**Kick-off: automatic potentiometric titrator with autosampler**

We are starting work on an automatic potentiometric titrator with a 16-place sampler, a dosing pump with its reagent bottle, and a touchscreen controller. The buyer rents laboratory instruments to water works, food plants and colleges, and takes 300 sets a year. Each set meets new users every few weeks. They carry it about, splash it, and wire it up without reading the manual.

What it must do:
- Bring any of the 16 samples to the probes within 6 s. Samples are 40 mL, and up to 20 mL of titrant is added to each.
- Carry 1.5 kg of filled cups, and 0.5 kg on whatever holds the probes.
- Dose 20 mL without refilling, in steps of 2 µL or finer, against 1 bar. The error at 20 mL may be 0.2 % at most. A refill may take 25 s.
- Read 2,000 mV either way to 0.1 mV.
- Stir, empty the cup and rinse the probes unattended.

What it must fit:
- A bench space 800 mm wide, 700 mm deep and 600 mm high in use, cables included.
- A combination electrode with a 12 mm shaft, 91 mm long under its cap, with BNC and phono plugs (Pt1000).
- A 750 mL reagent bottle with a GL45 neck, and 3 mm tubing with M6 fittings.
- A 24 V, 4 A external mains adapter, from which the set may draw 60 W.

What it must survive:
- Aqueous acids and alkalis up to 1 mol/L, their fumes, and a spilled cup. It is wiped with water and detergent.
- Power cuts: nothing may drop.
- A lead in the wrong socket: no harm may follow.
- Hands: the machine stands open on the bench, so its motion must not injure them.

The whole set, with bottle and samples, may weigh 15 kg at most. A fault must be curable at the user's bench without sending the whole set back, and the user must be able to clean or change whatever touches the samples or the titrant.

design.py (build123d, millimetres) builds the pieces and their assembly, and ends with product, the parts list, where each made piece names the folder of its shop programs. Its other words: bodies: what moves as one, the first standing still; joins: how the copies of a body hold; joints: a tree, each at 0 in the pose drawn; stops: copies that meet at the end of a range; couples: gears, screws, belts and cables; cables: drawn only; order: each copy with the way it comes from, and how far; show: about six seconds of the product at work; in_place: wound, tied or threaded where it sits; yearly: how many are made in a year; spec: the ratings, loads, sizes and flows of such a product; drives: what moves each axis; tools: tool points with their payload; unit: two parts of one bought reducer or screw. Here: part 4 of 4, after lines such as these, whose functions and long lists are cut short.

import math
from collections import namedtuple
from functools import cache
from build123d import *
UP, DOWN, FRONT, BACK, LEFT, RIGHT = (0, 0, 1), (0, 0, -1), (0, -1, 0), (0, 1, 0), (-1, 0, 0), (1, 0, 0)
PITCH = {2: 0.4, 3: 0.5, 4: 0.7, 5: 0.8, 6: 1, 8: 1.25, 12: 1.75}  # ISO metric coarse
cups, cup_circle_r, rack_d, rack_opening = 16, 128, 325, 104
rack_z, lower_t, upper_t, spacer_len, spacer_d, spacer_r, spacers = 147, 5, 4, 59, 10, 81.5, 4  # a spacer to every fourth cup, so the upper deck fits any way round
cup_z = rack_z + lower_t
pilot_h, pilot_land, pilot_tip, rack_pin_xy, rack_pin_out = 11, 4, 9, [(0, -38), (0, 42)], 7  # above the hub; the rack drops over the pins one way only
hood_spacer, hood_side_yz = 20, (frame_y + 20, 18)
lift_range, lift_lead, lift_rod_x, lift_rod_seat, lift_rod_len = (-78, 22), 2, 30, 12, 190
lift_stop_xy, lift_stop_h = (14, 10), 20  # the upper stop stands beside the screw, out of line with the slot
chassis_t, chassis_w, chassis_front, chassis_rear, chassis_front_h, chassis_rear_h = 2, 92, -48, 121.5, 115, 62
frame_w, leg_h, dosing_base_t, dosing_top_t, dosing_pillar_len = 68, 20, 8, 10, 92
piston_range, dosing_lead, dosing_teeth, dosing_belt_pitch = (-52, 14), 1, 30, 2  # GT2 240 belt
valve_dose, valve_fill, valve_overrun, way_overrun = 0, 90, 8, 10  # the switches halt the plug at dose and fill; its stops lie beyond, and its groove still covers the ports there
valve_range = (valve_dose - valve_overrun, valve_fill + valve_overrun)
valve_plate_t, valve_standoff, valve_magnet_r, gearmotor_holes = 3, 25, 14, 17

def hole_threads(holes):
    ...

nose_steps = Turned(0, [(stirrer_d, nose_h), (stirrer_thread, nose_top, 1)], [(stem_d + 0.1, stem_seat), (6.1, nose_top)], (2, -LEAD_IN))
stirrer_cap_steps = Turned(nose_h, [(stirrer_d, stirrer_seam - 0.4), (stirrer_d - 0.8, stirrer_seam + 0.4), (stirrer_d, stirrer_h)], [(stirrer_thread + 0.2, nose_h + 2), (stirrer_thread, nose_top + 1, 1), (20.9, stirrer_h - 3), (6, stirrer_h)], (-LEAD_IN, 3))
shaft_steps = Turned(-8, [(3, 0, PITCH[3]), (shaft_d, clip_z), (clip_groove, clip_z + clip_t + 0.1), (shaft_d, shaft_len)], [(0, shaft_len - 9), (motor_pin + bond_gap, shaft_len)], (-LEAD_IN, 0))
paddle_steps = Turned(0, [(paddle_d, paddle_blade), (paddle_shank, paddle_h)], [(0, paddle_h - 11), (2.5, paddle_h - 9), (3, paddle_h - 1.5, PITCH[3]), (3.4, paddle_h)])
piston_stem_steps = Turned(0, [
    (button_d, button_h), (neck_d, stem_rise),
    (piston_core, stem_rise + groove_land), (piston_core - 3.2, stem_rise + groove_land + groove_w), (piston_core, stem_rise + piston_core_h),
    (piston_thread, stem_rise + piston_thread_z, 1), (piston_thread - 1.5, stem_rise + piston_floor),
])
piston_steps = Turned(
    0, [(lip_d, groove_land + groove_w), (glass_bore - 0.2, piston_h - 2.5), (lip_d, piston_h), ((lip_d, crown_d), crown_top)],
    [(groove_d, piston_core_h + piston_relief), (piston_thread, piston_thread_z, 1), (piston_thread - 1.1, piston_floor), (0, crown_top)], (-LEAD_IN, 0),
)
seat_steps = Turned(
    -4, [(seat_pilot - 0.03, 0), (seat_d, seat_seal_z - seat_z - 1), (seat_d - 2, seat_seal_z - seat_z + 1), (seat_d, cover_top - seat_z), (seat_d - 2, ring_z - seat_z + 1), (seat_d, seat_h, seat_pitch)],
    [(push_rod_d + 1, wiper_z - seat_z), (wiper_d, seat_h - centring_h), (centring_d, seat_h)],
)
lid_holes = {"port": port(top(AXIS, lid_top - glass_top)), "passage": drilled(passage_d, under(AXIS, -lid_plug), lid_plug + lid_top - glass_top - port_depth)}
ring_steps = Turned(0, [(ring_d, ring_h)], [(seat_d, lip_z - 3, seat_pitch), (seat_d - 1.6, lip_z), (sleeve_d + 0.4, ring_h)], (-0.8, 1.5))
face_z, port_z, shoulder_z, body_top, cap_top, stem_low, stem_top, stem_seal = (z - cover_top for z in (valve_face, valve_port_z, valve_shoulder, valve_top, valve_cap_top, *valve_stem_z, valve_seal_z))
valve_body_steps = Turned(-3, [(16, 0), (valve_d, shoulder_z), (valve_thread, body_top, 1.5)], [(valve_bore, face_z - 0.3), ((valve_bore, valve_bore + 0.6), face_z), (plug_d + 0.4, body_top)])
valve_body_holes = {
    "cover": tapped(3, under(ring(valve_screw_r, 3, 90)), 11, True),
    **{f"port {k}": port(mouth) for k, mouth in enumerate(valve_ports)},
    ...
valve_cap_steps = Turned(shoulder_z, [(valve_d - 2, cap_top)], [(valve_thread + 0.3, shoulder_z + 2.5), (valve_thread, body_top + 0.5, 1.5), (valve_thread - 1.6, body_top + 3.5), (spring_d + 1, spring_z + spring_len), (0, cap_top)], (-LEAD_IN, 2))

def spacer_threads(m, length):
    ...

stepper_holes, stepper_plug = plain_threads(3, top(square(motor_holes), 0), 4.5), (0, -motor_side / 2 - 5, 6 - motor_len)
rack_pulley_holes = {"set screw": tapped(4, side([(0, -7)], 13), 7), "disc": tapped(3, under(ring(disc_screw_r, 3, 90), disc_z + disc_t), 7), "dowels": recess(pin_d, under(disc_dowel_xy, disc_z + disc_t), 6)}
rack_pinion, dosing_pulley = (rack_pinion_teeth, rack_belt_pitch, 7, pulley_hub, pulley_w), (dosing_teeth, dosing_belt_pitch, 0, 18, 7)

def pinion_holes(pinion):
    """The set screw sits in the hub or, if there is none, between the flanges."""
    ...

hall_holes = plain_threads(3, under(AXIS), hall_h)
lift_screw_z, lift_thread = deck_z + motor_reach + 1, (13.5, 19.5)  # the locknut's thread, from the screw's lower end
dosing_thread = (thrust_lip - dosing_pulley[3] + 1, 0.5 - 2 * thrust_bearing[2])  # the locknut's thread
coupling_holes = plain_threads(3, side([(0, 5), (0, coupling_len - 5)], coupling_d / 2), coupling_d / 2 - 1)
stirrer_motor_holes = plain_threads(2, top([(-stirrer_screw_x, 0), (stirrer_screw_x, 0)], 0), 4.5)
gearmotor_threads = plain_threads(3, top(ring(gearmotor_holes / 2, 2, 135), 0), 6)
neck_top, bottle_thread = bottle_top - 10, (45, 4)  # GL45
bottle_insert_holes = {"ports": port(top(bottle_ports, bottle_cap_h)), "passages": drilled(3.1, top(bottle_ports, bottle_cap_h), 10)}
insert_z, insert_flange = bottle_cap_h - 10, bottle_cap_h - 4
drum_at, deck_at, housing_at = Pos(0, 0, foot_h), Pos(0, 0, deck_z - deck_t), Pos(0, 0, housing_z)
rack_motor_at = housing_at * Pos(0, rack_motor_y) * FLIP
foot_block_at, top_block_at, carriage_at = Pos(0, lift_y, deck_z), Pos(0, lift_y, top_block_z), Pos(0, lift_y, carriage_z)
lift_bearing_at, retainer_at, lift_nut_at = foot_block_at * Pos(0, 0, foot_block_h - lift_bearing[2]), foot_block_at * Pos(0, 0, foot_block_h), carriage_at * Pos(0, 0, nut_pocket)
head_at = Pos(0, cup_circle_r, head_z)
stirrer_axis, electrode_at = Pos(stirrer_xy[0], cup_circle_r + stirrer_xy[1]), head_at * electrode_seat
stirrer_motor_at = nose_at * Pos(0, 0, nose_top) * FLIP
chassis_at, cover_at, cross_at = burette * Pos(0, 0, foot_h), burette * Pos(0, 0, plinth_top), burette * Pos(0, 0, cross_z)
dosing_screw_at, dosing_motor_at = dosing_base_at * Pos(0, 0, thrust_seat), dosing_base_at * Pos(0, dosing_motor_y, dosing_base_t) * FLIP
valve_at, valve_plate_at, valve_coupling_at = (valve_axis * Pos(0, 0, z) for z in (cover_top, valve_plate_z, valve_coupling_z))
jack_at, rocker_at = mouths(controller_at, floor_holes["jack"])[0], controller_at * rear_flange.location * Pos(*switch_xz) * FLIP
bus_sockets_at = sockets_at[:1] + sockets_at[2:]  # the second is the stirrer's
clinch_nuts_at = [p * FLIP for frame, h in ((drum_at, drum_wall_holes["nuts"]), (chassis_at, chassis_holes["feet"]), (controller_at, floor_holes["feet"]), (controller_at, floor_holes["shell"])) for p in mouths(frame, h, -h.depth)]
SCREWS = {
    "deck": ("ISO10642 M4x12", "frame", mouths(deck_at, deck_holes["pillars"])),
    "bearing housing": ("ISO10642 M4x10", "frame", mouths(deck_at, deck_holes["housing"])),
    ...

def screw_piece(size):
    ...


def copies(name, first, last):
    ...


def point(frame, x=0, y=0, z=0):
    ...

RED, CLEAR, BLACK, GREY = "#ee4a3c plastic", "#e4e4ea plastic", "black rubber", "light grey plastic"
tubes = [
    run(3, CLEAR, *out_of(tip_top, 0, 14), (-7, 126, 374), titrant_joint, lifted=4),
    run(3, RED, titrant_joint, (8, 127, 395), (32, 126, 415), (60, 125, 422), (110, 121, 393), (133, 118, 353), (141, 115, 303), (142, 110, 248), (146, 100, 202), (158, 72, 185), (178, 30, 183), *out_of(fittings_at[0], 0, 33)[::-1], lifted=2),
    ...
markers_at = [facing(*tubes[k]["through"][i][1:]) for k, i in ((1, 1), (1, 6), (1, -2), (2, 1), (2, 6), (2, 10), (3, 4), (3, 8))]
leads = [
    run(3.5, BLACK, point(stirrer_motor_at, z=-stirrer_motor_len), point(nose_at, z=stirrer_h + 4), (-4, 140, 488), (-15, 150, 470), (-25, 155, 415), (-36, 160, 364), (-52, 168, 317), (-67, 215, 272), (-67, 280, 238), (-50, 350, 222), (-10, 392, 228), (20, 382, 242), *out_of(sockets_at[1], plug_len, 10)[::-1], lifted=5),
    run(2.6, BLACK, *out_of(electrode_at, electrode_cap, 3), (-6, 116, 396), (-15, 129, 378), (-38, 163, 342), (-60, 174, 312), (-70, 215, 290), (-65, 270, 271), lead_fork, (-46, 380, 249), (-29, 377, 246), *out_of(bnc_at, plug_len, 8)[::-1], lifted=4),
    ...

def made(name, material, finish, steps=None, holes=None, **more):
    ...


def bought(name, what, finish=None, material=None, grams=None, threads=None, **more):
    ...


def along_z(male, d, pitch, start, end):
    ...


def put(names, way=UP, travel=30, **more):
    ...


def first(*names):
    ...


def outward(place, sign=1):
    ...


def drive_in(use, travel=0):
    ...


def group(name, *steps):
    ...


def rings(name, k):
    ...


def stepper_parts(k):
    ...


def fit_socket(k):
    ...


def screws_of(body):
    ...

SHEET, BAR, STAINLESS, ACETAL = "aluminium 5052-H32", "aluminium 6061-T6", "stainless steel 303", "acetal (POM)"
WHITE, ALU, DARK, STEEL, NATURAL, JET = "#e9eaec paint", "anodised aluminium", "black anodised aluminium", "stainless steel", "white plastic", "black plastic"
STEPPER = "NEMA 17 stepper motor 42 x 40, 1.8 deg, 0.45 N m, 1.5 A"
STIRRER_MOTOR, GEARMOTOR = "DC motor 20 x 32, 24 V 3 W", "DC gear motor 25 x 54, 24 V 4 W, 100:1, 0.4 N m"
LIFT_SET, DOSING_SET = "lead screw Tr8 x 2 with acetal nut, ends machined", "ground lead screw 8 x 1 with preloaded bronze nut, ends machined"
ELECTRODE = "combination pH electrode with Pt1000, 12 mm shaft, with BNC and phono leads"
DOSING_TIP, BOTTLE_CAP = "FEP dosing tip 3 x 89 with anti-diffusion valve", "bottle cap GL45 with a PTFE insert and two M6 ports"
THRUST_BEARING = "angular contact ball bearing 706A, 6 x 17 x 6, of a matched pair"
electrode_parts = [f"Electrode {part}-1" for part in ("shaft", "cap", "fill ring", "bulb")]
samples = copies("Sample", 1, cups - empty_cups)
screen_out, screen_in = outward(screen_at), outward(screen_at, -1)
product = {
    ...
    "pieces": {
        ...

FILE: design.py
        **made("Tower hood", SHEET, WHITE), **made("Tower back", SHEET, WHITE), **made("Head", "PP", NATURAL), **made("Head plate", SHEET, WHITE),
        **made("Stirrer nose", "PVC", JET, nose_steps), **made("Stirrer cap", "PVC", JET, stirrer_cap_steps), **made("Paddle", "PP", JET, paddle_steps),
        **made("Stirrer stem", "stainless steel 316", "black paint"), **made("Stirrer shaft", "stainless steel 316", "black paint", shaft_steps),  # the black is a coat of PTFE
        **made("Pump chassis", SHEET, ALU), **made("Pump case", "ABS", "#e2e2e0 plastic"), **made("Pump cover", BAR, "#e2e2e0 paint"), **made("Name plate", "PET", "#1c44b0 plastic"),
        **made("Dosing base", BAR, ALU), **made("Dosing top", BAR, ALU), **made("Dosing pillar", BAR, "aluminium"), **made("Bearing cap", BAR, "aluminium"), **made("Crosspiece", BAR, ALU), **made("Switch strip", SHEET, ALU),
        **made("Push rod", STAINLESS, STEEL), **made("Piston stem", STAINLESS, STEEL, piston_stem_steps), **made("Piston", "PTFE", NATURAL, piston_steps),
        **made("Burette seat", "stainless steel 316", STEEL, seat_steps), **made("Centring ring", "PTFE", NATURAL), **made("Cylinder lid", "PP", NATURAL, holes=lid_holes),
        **made("Sleeve", "acrylic", "#0d8a62 plastic"), **made("Ring nut", "PP", "#1c58c8 plastic", ring_steps),
        **made("Valve body", "PTFE", NATURAL, valve_body_steps, valve_body_holes), **made("Valve stem", "stainless steel 316", STEEL), **made("Valve plug", "PPSU", "#d8c8a8 plastic"),
        **made("Valve cap", ACETAL, NATURAL, valve_cap_steps), **made("Valve spring", "stainless steel 304", STEEL), **made("Valve coupling", BAR, "aluminium"), **made("Valve plate", SHEET, ALU),
        **made("Controller shell", "ABS", "#e2e2e0 plastic"), **made("Bezel", "ABS", "#1f4fc4 plastic"), **made("Screen clamp", SHEET, ALU), **made("Controller floor", SHEET, ALU),
        **made("Drive board", "FR4", "green"), **made("Amplifier board", "FR4", "green"), **made("Controller board", "FR4", "green"),
        **bought("Stepper", STEPPER, "blackened steel", "steel", 230, hole_threads(stepper_holes)), **bought("Stepper rotor", STEPPER, "steel", "steel", 60),
        **bought("Stirrer motor", STIRRER_MOTOR, "zinc steel", "steel", 39, hole_threads(stirrer_motor_holes)), **bought("Stirrer motor rotor", STIRRER_MOTOR, "steel", "steel", 0.6),
        **bought("Gearmotor", GEARMOTOR, "zinc steel", "steel", 90, hole_threads(gearmotor_threads)), **bought("Gearmotor shaft", GEARMOTOR, "steel", "steel", 2),
        **bought("Liquid pump", "diaphragm pump 24 V 6 W, 0.35 L/min, PVDF head", JET, "PVDF", 110),
        **bought("Rack pulley", "timing pulley HTD 3M, 90 teeth, bored 14, tapped and reamed to order", "aluminium", "aluminium", None, hole_threads(rack_pulley_holes)),
        **bought("Rack pinion", "timing pulley HTD 3M, 18 teeth, bore 5", "aluminium", "aluminium", None, hole_threads(pinion_holes(rack_pinion))),
        **bought("Dosing pulley", "timing pulley GT2, 30 teeth, bore 5, without a hub", "aluminium", "aluminium", None, hole_threads(pinion_holes(dosing_pulley))),
        **bought("Rack belt", "timing belt HTD 339-3M-9", BLACK, "rubber", 8), **bought("Dosing belt", "timing belt GT2 240 x 6", BLACK, "rubber", 2),
        **bought("Lift screw", LIFT_SET, "blackened steel", "stainless steel", 65, [along_z(True, 6, 1, *lift_thread)]), **bought("Lift nut", LIFT_SET, JET, "acetal", 3),
        **bought("Dosing screw", DOSING_SET, STEEL, "stainless steel", 38, [along_z(True, 6, 1, *dosing_thread)]), **bought("Dosing nut", DOSING_SET, "bronze", "bronze", 13),
        **bought("Lift coupling", "flexible beam coupling 19 x 25, bores 5", "aluminium", "aluminium", 14, hole_threads(coupling_holes)),
        **bought("Lift rod", "hardened ground stainless shaft 8 h6 x 190", "chrome", "stainless steel 420"), **bought("Dosing rod", "hardened ground shaft 8 h6 x 104", "chrome", "hardened shaft steel"),
        **bought("Lift bush", "stainless linear ball bushing LM8LUU", "steel", "stainless steel", 31), **bought("Dosing bush", "linear ball bushing LM8UU", "steel", "steel", 16),
        **{f"Spindle bearing {half} ring": {"bought": "BEARING 6004"} for half in ("outer", "inner")},
        **{f"{name} {half} ring": {"bought": f"stainless ball bearing {size}", "finish": STEEL, "material": "stainless steel"} for name, size in (("Fixed bearing", "626"), ("Screw bearing", "625")) for half in ("outer", "inner")},  # fumes reach the lift
        **bought("Thrust bearing outer ring", THRUST_BEARING, "steel", "bearing steel", 4), **bought("Thrust bearing inner ring", THRUST_BEARING, "steel", "bearing steel", 2),
        **bought("Optical fork", "slotted optical sensor 5 V, gap 5", JET, "PBT", 3), **bought("Hall switch", "flat Hall switch 5 V, 16 x 8 x 4, with M3 brass bush and locating peg", JET, "PBT", 2, hole_threads(hall_holes)),
        **bought("Magnet", "MAGNET 6x3"), **bought("Buffer", "FOOT 8x4"), **bought("Bumper", "FOOT 8x2"), **bought("Standoff", "STANDOFF M3x8"), **bought("Stop pin", "ISO2338 4x14"),
        **bought("Disc dowel", "ISO2338 4x8"), **bought("Hub dowel", "ISO2338 4x10"), **bought("Locating pin", "bullet-nose dowel pin 4 m6 x 12", STEEL, "stainless steel"),
        **bought("Clinch nut", "CLINCH M3"), **bought("Fork nut", "ISO4032 M3"), **bought("Pump nut", "ISO4032 M3"), **bought("Screen gasket", "self-adhesive foam tape 3 x 1", BLACK, "foam"), **bought("Rim gasket", "self-adhesive foam tape 2 x 1.5", BLACK, "foam"),
        **bought("Insert M3", "INSERT M3x4"), **bought("Insert M4", "INSERT M4x6"), **bought("Thrust washer", "plain thrust washer 8 x 15 x 1.5", NATURAL, "PTFE"), **bought("Rod wiper", "press-in rod wiper 12 x 18 x 3.5", BLACK, "rubber FKM"),
        **bought("Lid seal", "ORING 16x2", BLACK, "rubber FKM"), **bought("Lip energiser", "ORING 13x2", BLACK, "rubber FKM"), **bought("Seat seal", "ORING 40x1.5", BLACK, "rubber FKM"), **bought("Stem seal", "ORING 5.5x1.5", BLACK, "rubber FKM"),
        **bought("Spindle nut", "ISO4035 M12"), **bought("Lift locknut", "ISO4035 M6"), **bought("Dosing locknut", "ISO4035 M6"), **bought("Bulkhead nut", "ISO4035 M8"), **bought("Jack nut", "ISO4035 M8x1"), **bought("Phono nut", "ISO4035 M8x1"),
        **bought("Hood spacer", "hex spacer M3 x 20, male-female", "brass", "brass", None, spacer_threads(3, hood_spacer)),
        **bought("Lift stop", "hex spacer M3 x 20, male-female", "brass", "brass", None, spacer_threads(3, lift_stop_h)),
        **bought("Valve spacer", "hex spacer M3 x 25, male-female", "brass", "brass", None, spacer_threads(3, valve_standoff)),
        **bought("Dosing leg", "hex spacer M4 x 20, male-female", "brass", "brass", None, spacer_threads(4, leg_h)),
        **bought("Large foot", "screw-on rubber foot 19 x 7", BLACK, "rubber"), **bought("Small foot", "screw-on rubber foot 13 x 7", BLACK, "rubber"),
        **bought("Grommet", "rubber grommet 22 x 16", BLACK, "rubber"), **bought("Small grommet", "rubber grommet 12 x 9", BLACK, "rubber"), **bought("Cable sleeve", "rubber cable sleeve 6 x 3.5", BLACK, "rubber"),
        **bought("Dome plug", "domed blanking plug 12, head 18", NATURAL, "TPE"),
        **bought("Hose bulkhead", "bulkhead hose connector M8, barbs 4", NATURAL, "PP", 2, [along_z(True, 8, PITCH[8], 0, -10)]),
        **bought("Drain connector", "bulkhead connector M8, compression nut for 3 mm tube to barb 4, bore 2.5", NATURAL, "PP", 2, [along_z(True, 8, PITCH[8], 0, -10)]),
        **bought("Rinse check valve", "bulkhead check valve M8, barbs 4", "brass", "brass", 40, [along_z(True, 8, PITCH[8], 0, -10)]),
        **bought("Rinse barb", "hose connector M6, barb 4", NATURAL, "PP", 1, [along_z(True, 6, 1, 0, -7)]), **bought("Y-piece", "Y hose connector 4", CLEAR, "PP", 1),
        **bought("Tip valve", DOSING_TIP, "#d8a870 plastic", "ETFE", 0.1), **bought("Dosing tip", DOSING_TIP, CLEAR, "FEP", 1), **bought("Suction tip", "FEP suction tip 3 x 110", CLEAR, "FEP", 1),  # each is the straight end of its tube
        **bought("Tube fitting", "flangeless tube fitting M6 for 3 mm tube", "#2a3fd0 plastic", "PP", 1, [along_z(True, 6, 1, 3, 11)]),  # the bottle's second one has no tube: it lets air in
        **bought("Marker sleeve", "cable marker sleeve 3 x 10", NATURAL, "PVC", 0.1),
        **bought("Stirrer bush", "flanged plain bush 4 x 6.4 x 7", NATURAL, "PTFE", 0.3), **bought("Shaft clip", "DIN6799 3.2", STEEL, "stainless steel"),
        **bought("Electrode shaft", ELECTRODE, NATURAL, "glass", 18), **bought("Electrode cap", ELECTRODE, JET, "PP", 9), **bought("Electrode fill ring", ELECTRODE, "#3a86e0 plastic", "PP", 0.4), **bought("Electrode bulb", ELECTRODE, "clear", "glass", 0.6),
        **bought("Cylinder", "precision-bore glass cylinder 20 x 24 x 90", "clear", "glass"),
        **bought("Bottle", "reagent bottle 750 mL, GL45", "clear", "glass", 430, [along_z(True, *bottle_thread, neck_top, neck_top - 14)]),
        **bought("Bottle cap", BOTTLE_CAP, "#2a3fc0 plastic", "PP", 12, [along_z(False, *bottle_thread, 0, insert_z)]), **bought("Bottle insert", BOTTLE_CAP, NATURAL, "PTFE", 24, hole_threads(bottle_insert_holes)),
        **bought("Sample", "sample solution, 42 mL", "#f5149c plastic", "water", 42, prop=True),
        **bought("Socket", "panel socket GX12, 4 pins, 5 A", "chrome", "zinc", 7, [along_z(True, 12, 1, 0, -9), along_z(True, 12, 1, 7, 1.5)]),
        **bought("Socket nut", "panel nut M12 x 1", "chrome", "brass", 2, [along_z(False, 12, 1, 0, 3)]), **bought("Cable plug", "keyed cable plug GX12, 4 pins, 5 A", "chrome", "zinc", 11, [along_z(False, 12, 1, 2, 8)]),
        **bought("Stirrer socket", "panel socket GX16, 2 pins", "chrome", "zinc", 12, [along_z(True, 16, 1, 0, -9), along_z(True, 16, 1, 7, 1.5)]),
        **bought("Stirrer socket nut", "panel nut M16 x 1", "chrome", "brass", 3, [along_z(False, 16, 1, 0, 3)]), **bought("Stirrer plug", "keyed cable plug GX16, 2 pins", "chrome", "zinc", 20, [along_z(False, 16, 1, 2, 8)]),
        **bought("BNC socket", "insulated BNC panel socket", "chrome", "brass", 8, [along_z(True, 9.5, 0.8, 0, -9)]),
        **bought("BNC nut", "panel nut 3/8-32", "chrome", "brass", 1, [along_z(False, 9.5, 0.8, 0, 2.4)]), **bought("BNC plug", "BNC bayonet plug", "chrome", "brass", 12),
        **bought("Phono socket", "insulated phono panel socket M8 x 1", "chrome", "brass", 5, [along_z(True, 8, 1, 0, -9)]), **bought("Phono plug", "phono plug", "chrome", "brass", 6),
        **bought("Shield can", "one-piece board shield 32 x 32 x 6, tinned", "zinc steel", "steel"),
        **bought("Display", "7-inch touch display, 5 V 2.5 W, serial", "#c4dcf6 plastic", "glass", 240), **bought("Power jack", "JACK 5.5x2.1"), **bought("Power switch", "SWITCH rocker"),
        **{screw_piece(size): {"bought": size, "finish": STEEL} for size, _, _ in SCREWS.values()},
    },
    "bodies": {
        "frame": ["Base plate-1"],
        "rack": ["Spindle-1", "Spindle bearing inner ring-1", "Spindle bearing inner ring-2", "Inner spacer-1", "Rack pulley-1", "Spindle nut-1", "Index disc-1", "Disc dowel-1", "Disc dowel-2", "Hub-1", "Hub dowel-1", "Locating pin-1", "Locating pin-2", "Lower rack deck-1", "Upper rack deck-1", "Rack core-1", "Rack knob-1", *copies("Rack spacer", 1, spacers), *copies("Cup", 1, cups), *samples, *screws_of("rack")],
        "rack rotor": ["Stepper rotor-1", "Rack pinion-1", *screws_of("rack rotor")],
        "carriage": ["Carriage-1", "Lift nut-1", "Lift bush-1", "Lift bush-2", "Magnet-1", "Lift stop-1", "Arm-1", "Head-1", "Head plate-1", "Rinse barb-1", "Rinse barb-2", "Dosing tip-1", "Tip valve-1", "Suction tip-1", "Y-piece-1", "Marker sleeve-1", *electrode_parts, "Stirrer nose-1", "Stirrer cap-1", "Cable sleeve-1", "Stirrer motor-1", "Stirrer stem-1", "Stirrer bush-1", *screws_of("carriage")],
        "lift screw": ["Lift screw-1", "Lift coupling-1", "Stepper rotor-2", "Fixed bearing inner ring-1", "Lift locknut-1", "Screw bearing inner ring-1", *screws_of("lift screw")],
        "paddle": ["Stirrer motor rotor-1", "Stirrer shaft-1", "Shaft clip-1", "Paddle-1"],
        "piston": ["Crosspiece-1", "Dosing nut-1", "Dosing bush-1", "Dosing bush-2", "Magnet-2", "Push rod-1", "Piston stem-1", "Piston-1", "Lip energiser-1", *screws_of("piston")],
        "dosing screw": ["Dosing screw-1", "Dosing pulley-2", "Thrust bearing inner ring-1", "Thrust bearing inner ring-2", "Dosing locknut-1", *screws_of("dosing screw")],
        "dosing rotor": ["Stepper rotor-3", "Dosing pulley-1", *screws_of("dosing rotor")],
        "plug": ["Gearmotor shaft-1", "Valve coupling-1", "Stop pin-1", "Magnet-3", "Valve stem-1", "Stem seal-1", "Valve plug-1", *screws_of("plug")],
    },
    "joins": [
        ["Deck-1", "Drum wall-1", "weld"],  # TIG stitches from inside
        *[[f"Standoff-{4 * k + i}", sheet, "press"] for k, sheet in enumerate(("Base plate-1", "Tower back-1", "Pump chassis-1", "Controller floor-1")) for i in (1, 2, 3, 4)],  # clinched
        *[[f"Clinch nut-{k + 1}", sheet, "press"] for k, sheet in enumerate(4 * ["Drum wall-1"] + 4 * ["Pump chassis-1"] + 6 * ["Controller floor-1"])],  # clinched
        ["Grommet-1", "Deck-1", "snap"], ["Small grommet-1", "Tower frame-1", "snap"], ["Small grommet-2", "Tower frame-1", "snap"], ["Dome plug-1", "Blue panel-1", "snap"],
        *[[f"{pin}-{k}", holder, "press"] for k in (1, 2) for pin, holder in (("Locating pin", "Hub-1"), ("Disc dowel", "Rack pulley-1"))], ["Hub dowel-1", "Spindle-1", "press"], ["Stop pin-1", "Valve coupling-1", "press"],
        *[[f"Cup-{k}", "Lower rack deck-1", "rests"] for k in range(1, cups + 1)], *[[name, f"Cup-{k + 2}", "rests"] for k, name in enumerate(samples)],
        *[[f"{part}-{k}", holder, "glue"] for k in (1, 2) for part, holder in (("Lift rod", "Foot block-1"), ("Lift bush", "Carriage-1"), ("Dosing rod", "Dosing base-1"), ("Dosing bush", "Crosspiece-1"))],  # retaining compound
        *[[name, "Bezel-1", "press"] for name in copies("Insert M3", 1, 4)], *[[name, "Controller shell-1", "press"] for name in copies("Insert M4", 1, 2)],  # knurled and melted in
        ["Screw bearing outer ring-1", "Top block-1", "press"], ["Rod wiper-1", "Burette seat-1", "press"],
        ["Magnet-1", "Carriage-1", "glue"], ["Magnet-2", "Crosspiece-1", "glue"], ["Magnet-3", "Valve coupling-1", "glue"],
        ["Buffer-1", "Foot block-1", "glue"], ["Buffer-2", "Foot block-1", "glue"], ["Bumper-1", "Top block-1", "glue"],
        *[[f"Bumper-{k}", plate, "glue"] for k, plate in ((2, "Dosing top-1"), (3, "Dosing top-1"), (4, "Dosing base-1"), (5, "Dosing base-1"))],
        ["Dosing tip-1", "Head-1", "press"], ["Suction tip-1", "Head-1", "press"], ["Electrode cap-1", "Head-1", "rests"],
        ["Stirrer stem-1", "Stirrer nose-1", "glue"], ["Stirrer bush-1", "Stirrer stem-1", "press"], ["Cable sleeve-1", "Stirrer cap-1", "press"], ["Stirrer shaft-1", "Stirrer motor rotor-1", "glue"], ["Shaft clip-1", "Stirrer shaft-1", "snap"],
        ["BNC plug-1", "BNC socket-1", "press"],  # a bayonet
        ["Phono plug-1", "Phono socket-1", "press"], ["Shield can-1", "Amplifier board-1", "solder"],
        ["Power switch-1", "Controller floor-1", "snap"], ["Name plate-1", "Pump case-1", "glue"], ["Screen gasket-1", "Bezel-1", "glue"], ["Rim gasket-1", "Bezel-1", "glue"],
    ],

    "joints": [
        {"name": "rack", "type": "hinge", "on": "frame", "moves": "rack", "at": point(housing_at), "axis": UP},
        {"name": "rack rotor", "type": "hinge", "on": "frame", "moves": "rack rotor", "at": point(rack_motor_at), "axis": UP},
        {"name": "lift", "type": "slide", "on": "frame", "moves": "carriage", "at": point(carriage_at), "axis": UP, "range": lift_range},
        {"name": "lift screw", "type": "hinge", "on": "frame", "moves": "lift screw", "at": point(lift_bearing_at), "axis": UP},
        {"name": "stirrer", "type": "hinge", "on": "carriage", "moves": "paddle", "at": point(stirrer_motor_at), "axis": UP},
        {"name": "piston", "type": "slide", "on": "frame", "moves": "piston", "at": point(cross_at), "axis": UP, "range": piston_range},
        {"name": "dosing screw", "type": "hinge", "on": "frame", "moves": "dosing screw", "at": point(dosing_screw_at), "axis": UP},
        {"name": "dosing rotor", "type": "hinge", "on": "frame", "moves": "dosing rotor", "at": point(dosing_motor_at), "axis": UP},
        {"name": "valve", "type": "hinge", "on": "frame", "moves": "plug", "at": point(valve_at), "axis": UP, "range": valve_range},
    ],
    "stops": [
        {"joint": "lift", "at": lift_range[0], "between": ["Carriage-1", "Buffer-1"]}, {"joint": "lift", "at": lift_range[1], "between": ["Lift stop-1", "Bumper-1"]},
        {"joint": "piston", "at": piston_range[0], "between": ["Crosspiece-1", "Bumper-4"]}, {"joint": "piston", "at": piston_range[1], "between": ["Crosspiece-1", "Bumper-2"]},
        *[{"joint": "valve", "at": end, "between": ["Stop pin-1", "Valve plate-1"]} for end in valve_range],
    ],
    "couples": [
        {"follows": "rack rotor", "drive": "rack", "between": ["Rack pinion-1", "Rack pulley-1"], "belt": "Rack belt-1"},
        {"follows": "lift screw", "drive": "lift", "ratio": -360 / lift_lead, "between": ["Lift screw-1", "Lift nut-1"], "unit": True},
        {"follows": "dosing screw", "drive": "piston", "ratio": -360 / dosing_lead, "between": ["Dosing screw-1", "Dosing nut-1"], "unit": True},
        {"follows": "dosing rotor", "drive": "dosing screw", "between": ["Dosing pulley-1", "Dosing pulley-2"], "belt": "Dosing belt-1"},
    ],
    # A stepper gives 0.3 N m running at 1.2 A: 1.4 N m through 5:1, and 370 N through the 1 mm lead at 20%. At 0.3 A it gives 70 N through the 2 mm lead at 30%.
    # The DC motors' peaks are what they give at their bridges' limit of 0.21 A; stalled at 0.4 A they would give 0.03 and 0.8 N m.
    "drives": [
        {"joint": "rack", "by": stepper_parts(1), "rated": 1.4, "peak": 1.7, "speed": 40},
        {"joint": "lift", "by": stepper_parts(2), "rated": 35, "peak": 70, "speed": 20},
        {"joint": "stirrer", "by": ["Stirrer motor-1", "Stirrer motor rotor-1"], "rated": 0.01, "peak": 0.016, "speed": 9000},
        {"joint": "piston", "by": stepper_parts(3), "rated": 150, "peak": 350, "speed": 4},
        {"joint": "valve", "by": ["Gearmotor-1", "Gearmotor shaft-1"], "rated": 0.4, "peak": 0.42, "speed": 90},
    ],
    "tools": [{"on": "Head-1", "at": point(head_at), "payload_kg": 0.5}, {"on": "Lower rack deck-1", "at": [0, 0, cup_z], "payload_kg": 1.5}],
    "cables": tubes + leads,
    # The belts are endless: each is looped over its pulleys with the motor slid in, and tensioned in the motor's slots
    "order": [
        group("drum", first("Drum wall-1"), put("Deck-1", UP, 10), put(copies("Clinch nut", 1, 4), FRONT, 5), put("Grommet-1", UP, 10), put(["Drain connector-1", "Rinse check valve-1"], UP, 25), put(["Bulkhead nut-3", "Bulkhead nut-4"], DOWN, 22),
              put(copies("Pillar", 1, 6), DOWN, 125), drive_in("deck")),
        group("spindle", first("Spindle-1"), put("Hub dowel-1", UP, 8)),
        group("rack pulley", first("Rack pulley-1"), put(["Disc dowel-1", "Disc dowel-2"], DOWN, 8)),
        group("spindle unit", first("Bearing housing-1"), put(rings("Spindle bearing", 2), DOWN, 55), put("@spindle", UP, 90), put(["Outer spacer-1", "Inner spacer-1"], DOWN, 75), put(rings("Spindle bearing", 1), DOWN, 50),
              put("Drive plate-1", DOWN, 40), drive_in("drive plate"), put(stepper_parts(1), UP, 30), drive_in("rack motor"), put("@rack pulley", DOWN, 40), put("Spindle nut-1", DOWN, 15), drive_in("rack pulley"),
              put("Rack pinion-1", DOWN, 25), drive_in("rack pinion"), {"put": ["Rack belt-1"], "in_place": "wound"}, put("Index disc-1", DOWN, 25), drive_in("index disc"),
              put("Optical fork-1", LEFT, 60), put("Optical fork-2", RIGHT, 40), drive_in("forks"), put(copies("Fork nut", 1, 4), BACK, 5)),
        group("carriage", first("Carriage-1"), put(["Lift bush-1", "Lift bush-2"], DOWN, 50), put("Magnet-1", BACK, 5), put("Lift stop-1", UP, 8), put(["Lift screw-1", "Lift nut-1"], DOWN, 110), drive_in("lift nut"), put("Arm-1", FRONT, 10), drive_in("arm"),
              put("Bearing retainer-1", DOWN, 30), put(rings("Fixed bearing", 1), DOWN, 30), put("Lift locknut-1", DOWN, 22)),
        group("lift motor", first(*stepper_parts(2)), put("Lift coupling-1", UP, 15)),
        group("top block", first("Top block-1"), put(rings("Screw bearing", 1), DOWN, 8), put("Bumper-1", DOWN, 5), put(copies("Hood spacer", 1, 5), UP, 8)),
        group("tower frame", first("Tower frame-1"), put(["Small grommet-1", "Small grommet-2"], BACK, 8), put(copies("Tower post", 1, 4), BACK, 35), drive_in("tower posts"), put(["Hall switch-1", "Hall switch-2"], FRONT, 5), drive_in("lift switches")),
        group("lift", first("Foot block-1"), put("@lift motor", DOWN, 45), drive_in("lift motor"), put(["Lift rod-1", "Lift rod-2", "Buffer-1", "Buffer-2"], UP, 15), put("@carriage", UP, 215), drive_in("retainer"), drive_in("lift coupling"),
              put("@top block", UP, 15), put("@tower frame", BACK, 20), drive_in("tower frame")),
        group("base", first("Base plate-1"), put(copies("Standoff", 1, 4), DOWN, 10), put("Drive board-1", UP, 10), drive_in("sampler board"), put("Splash wall-1", UP, 10), drive_in("splash wall"), put("Liquid pump-2", UP, 10), drive_in("liquid pumps"), put(copies("Large foot", 1, 4), DOWN, 5), drive_in("drum feet")),
        group("rear panel", first("Rear panel-1"), *fit_socket(1), put(["Hose bulkhead-1", "Hose bulkhead-2"], BACK, 25), put(["Bulkhead nut-1", "Bulkhead nut-2"], FRONT, 22),
              put("Liquid pump-1", FRONT, 10), drive_in("drain pump"), put(copies("Pump nut", 1, 2), FRONT, 45)),
        group("amplifier", first("Amplifier board-1"), put("Shield can-1", FRONT, 5)),
        group("tower back", first("Tower back-1"), put(copies("Standoff", 5, 8), BACK, 10), put("Stirrer socket-1", BACK, 16), put("Stirrer socket nut-1", FRONT, 14), put("BNC socket-1", BACK, 16), put("BNC nut-1", FRONT, 14), put("Phono socket-1", BACK, 16), put("Phono nut-1", FRONT, 14), put("@amplifier", FRONT, 10), drive_in("amplifier")),
        group("head", first("Head-1"), put(["Rinse barb-1", "Rinse barb-2"], UP, 10)),
        group("stirrer rotor", first("Stirrer motor-1", "Stirrer motor rotor-1"), put("Stirrer shaft-1", DOWN, 12)),
        group("stirrer", first("Stirrer nose-1"), put("@stirrer rotor", UP, 150), drive_in("stirrer motor"), put("Stirrer stem-1", DOWN, 132), put("Stirrer bush-1", DOWN, 28), put("Shaft clip-1", LEFT, 8), put("Paddle-1", DOWN, 10), put("Stirrer cap-1", UP, 50), put("Cable sleeve-1", UP, 5)),
        group("rack", first("Lower rack deck-1"), put(copies("Rack spacer", 1, spacers), UP, 10), drive_in("lower deck"), put("Rack core-1", UP, 62), put("Upper rack deck-1", UP, 10), drive_in("upper deck")),
        group("hub", first("Hub-1"), put(["Locating pin-1", "Locating pin-2"], UP, 8)),
        group("rack knob", first("Rack knob-1"), drive_in("rack knob")),
        group("sampler", first("@drum"), put("@spindle unit", DOWN, 135), drive_in("bearing housing"), put("@lift", UP, 45), drive_in("tower"), put("@base", DOWN, 50), drive_in("base plate"), put("@rear panel", BACK, 50), drive_in("rear panel"),
              put("@hub", UP, 40), drive_in("hub"), put("Tower front-1", FRONT, 40), drive_in("tower front"), put("Blue panel-1", FRONT, 40), drive_in("blue panel"), drive_in("blue panel top"), put("Dome plug-1", FRONT, 8),
              put("Tower hood-1", UP, 270), drive_in("hood top"), drive_in("hood top buttons"), drive_in("hood left"), drive_in("hood right"), put("@tower back", BACK, 25), drive_in("tower back"),
              put("@head", UP, 15), put("Head plate-1", UP, 5), drive_in("head"), {"put": ["@rack"], "path": [[0, 0, pilot_h + 3], [0, -200, 0]]}, put("@rack knob", UP, 70), put(copies("Cup", 1, cups), UP, 65), put(samples, UP, 80),
              put(["Dosing tip-1", "Tip valve-1"], UP, 110), put("Suction tip-1", UP, 110), put("@stirrer", UP, 140), drive_in("stirrer"), put(electrode_parts, outward(electrode_at), 150)),
        group("crosspiece", first("Crosspiece-1"), put(["Dosing bush-1", "Dosing bush-2"], DOWN, 28), put("Magnet-2", RIGHT, 5), put(["Dosing screw-1", "Dosing nut-1"], UP, 110), put("Push rod-1", UP, 20), drive_in("push rod")),
        group("valve coupling", first("Valve coupling-1"), put("Magnet-3", DOWN, 5), put("Stop pin-1", DOWN, 8)),
        group("valve drive", first("Valve plate-1"), put(["Gearmotor-1", "Gearmotor shaft-1"], DOWN, 16), drive_in("gearmotor"), put(["Hall switch-5", "Hall switch-6"], UP, 12), drive_in("valve switches"), put("@valve coupling", UP, 10), drive_in("valve coupling")),
        group("burette seat", first("Burette seat-1"), put("Rod wiper-1", UP, 20), {"put": ["Seat seal-1"], "in_place": "opened"}),
        group("dosing top", first("Dosing top-1"), put("@burette seat", UP, 8), drive_in("burette seat"), put(["Bumper-2", "Bumper-3", *copies("Valve spacer", 1, 3)], DOWN, 8), put("@valve drive", DOWN, 15), drive_in("valve plate")),
        group("switch strip", first("Switch strip-1"), put(["Hall switch-3", "Hall switch-4"], LEFT, 5), drive_in("dosing switches")),
        group("dosing drive", first("Dosing base-1"), put(["Dosing rod-1", "Dosing rod-2", "Bumper-4", "Bumper-5", *copies("Dosing pillar", 1, 4)], UP, 8), drive_in("dosing base"), put(stepper_parts(3), UP, 28), drive_in("dosing motor"),
              put(rings("Thrust bearing", 1), DOWN, 10), put(rings("Thrust bearing", 2), DOWN, 10), put("Bearing cap-1", DOWN, 10), drive_in("bearing cap"),
              put("@crosspiece", UP, 128), put("Dosing locknut-1", DOWN, 15), put("@dosing top", UP, 165), drive_in("dosing top"), put(["Dosing pulley-1", "Dosing pulley-2"], DOWN, 20), drive_in("dosing motor pulley"), drive_in("dosing screw pulley"),
              {"put": ["Dosing belt-1"], "in_place": "wound"}, put(copies("Dosing leg", 1, 4), DOWN, 10), put("@switch strip", RIGHT, 10), drive_in("switch strip")),
        group("pump cover", first("Pump cover-1"), put("Valve body-1", UP, 6), drive_in("valve body")),
        group("valve stem", first("Valve stem-1"), {"put": ["Stem seal-1"], "in_place": "opened"}),
        group("piston", first("Piston stem-1"), {"put": ["Lip energiser-1"], "in_place": "opened"}, put("Piston-1", UP, 15)),
        group("cylinder lid", first("Cylinder lid-1"), {"put": ["Lid seal-1"], "in_place": "opened"}),
        group("pump", first("Pump chassis-1"), put(copies("Clinch nut", 5, 8), UP, 5), put(copies("Standoff", 9, 12), FRONT, 10), put("Drive board-2", BACK, 10), drive_in("pump board", chassis_rear - chassis_front), put(copies("Small foot", 1, 4), DOWN, 5), drive_in("pump feet"),
              put("@dosing drive", UP, 120), drive_in("pump legs"), *fit_socket(2), put("Pump case-1", UP, 205), put("Name plate-1", FRONT, 5), put("@pump cover", UP, 70), drive_in("pump cover"),
              put("@valve stem", UP, 72), put("Valve plug-1", UP, 24), put("Thrust washer-1", UP, 12), put("Valve spring-1", UP, 12), put("Valve cap-1", UP, 30), put("Tube fitting-1", LEFT, 12), put("Tube fitting-2", RIGHT, 12), put("Tube fitting-3", BACK, 12),
              put("Centring ring-1", UP, 55), put("@piston", RIGHT, 20), put("Cylinder-1", UP, 80), put("@cylinder lid", UP, 8), put("Sleeve-1", UP, 105), put("Ring nut-1", UP, 115), put("Tube fitting-4", UP, 12)),
        group("bottle", first("Bottle-1"), put(["Bottle cap-1", "Bottle insert-1"], UP, 20), put(["Tube fitting-5", "Tube fitting-6"], UP, 12)),
        group("bezel", first("Bezel-1"), put(copies("Insert M3", 1, 4), screen_in, 6), put(["Screen gasket-1", "Rim gasket-1"], screen_in, 8)),
        group("controller floor", first("Controller floor-1"), put(copies("Clinch nut", 9, 12), UP, 5), put(copies("Clinch nut", 13, 14), outward(clinch_nuts_at[-1]), 5),
              put(copies("Standoff", 13, 16), DOWN, 10), put("Controller board-1", UP, 10), drive_in("controller board"), *fit_socket(3), *fit_socket(4),
              put("Power jack-1", outward(jack_at), 16), put("Jack nut-1", outward(jack_at, -1), 14), put("Power switch-1", outward(rocker_at), 20), put(copies("Large foot", 5, 8), DOWN, 5), drive_in("controller feet")),
        group("controller", first("Controller shell-1"), put(["Insert M4-1", "Insert M4-2"], DOWN, 10), put("@bezel", screen_out, 10), {"put": ["Display-1"], "path": [[20 * v for v in screen_in], [0, 0, -120]]},
              {"put": ["Screen clamp-1"], "path": [[15 * v for v in screen_in], [0, 0, -125]]}, drive_in("bezel"), put("@controller floor", DOWN, 70), drive_in("controller floor"), drive_in("controller rear")),
        first("@sampler"), put("@pump", FRONT, 300), put("@bottle", RIGHT, 150), put("@controller", RIGHT, 100),
        *[put(f"Cable plug-{k + 1}", outward(place), 10) for k, place in enumerate(bus_sockets_at)], put(["BNC plug-1", "Phono plug-1", "Stirrer plug-1"], BACK, 12),
        put("Y-piece-1", UP, 150), put("Marker sleeve-1", FRONT, 200), put(copies("Marker sleeve", 2, len(markers_at)), UP, 200),  # they go on with the tubes, which carry them
    ],
    "show": [
        {"move": {"valve": valve_fill, "lift": lift_range[1]}, "seconds": 0.6},
        {"move": {"piston": piston_range[0], "rack": 360 / cups}, "seconds": 1.6},
        {"move": {"valve": valve_dose, "lift": lift_range[0]}, "seconds": 1.3},
        {"move": {"piston": 0, "stirrer": 1800}, "seconds": 2, "steady": True},
        {"move": {"lift": 0}, "seconds": 1},
        {"move": {"rack": 4 * 360 / cups}, "seconds": 0.6},
    ],
    "spec": {
        "grams": 12700,
        "volts": 24, "watts": 60,
        "flows": [
            {"of": "titrant", "bar": 1, "in": point(valve_at, 8, 0, port_z), "out": point(valve_at, -8, 0, port_z), "open": {"valve": valve_dose}, "shut": {"valve": valve_fill / 2}, "bore": 1.5},  # burette to head
            {"of": "titrant", "bar": 1, "in": point(valve_at, 0, 8, port_z), "out": point(valve_at, 8, 0, port_z), "open": {"valve": valve_fill}, "shut": {"valve": valve_dose}, "bore": 1.5},  # bottle to burette
        ],
        "loads": [{"on": "Piston-1", "newtons": 150, "way": DOWN}, {"on": "Lower rack deck-1", "newtons": 15, "way": DOWN}, {"on": "Head-1", "newtons": 5, "way": DOWN}],
    },
}
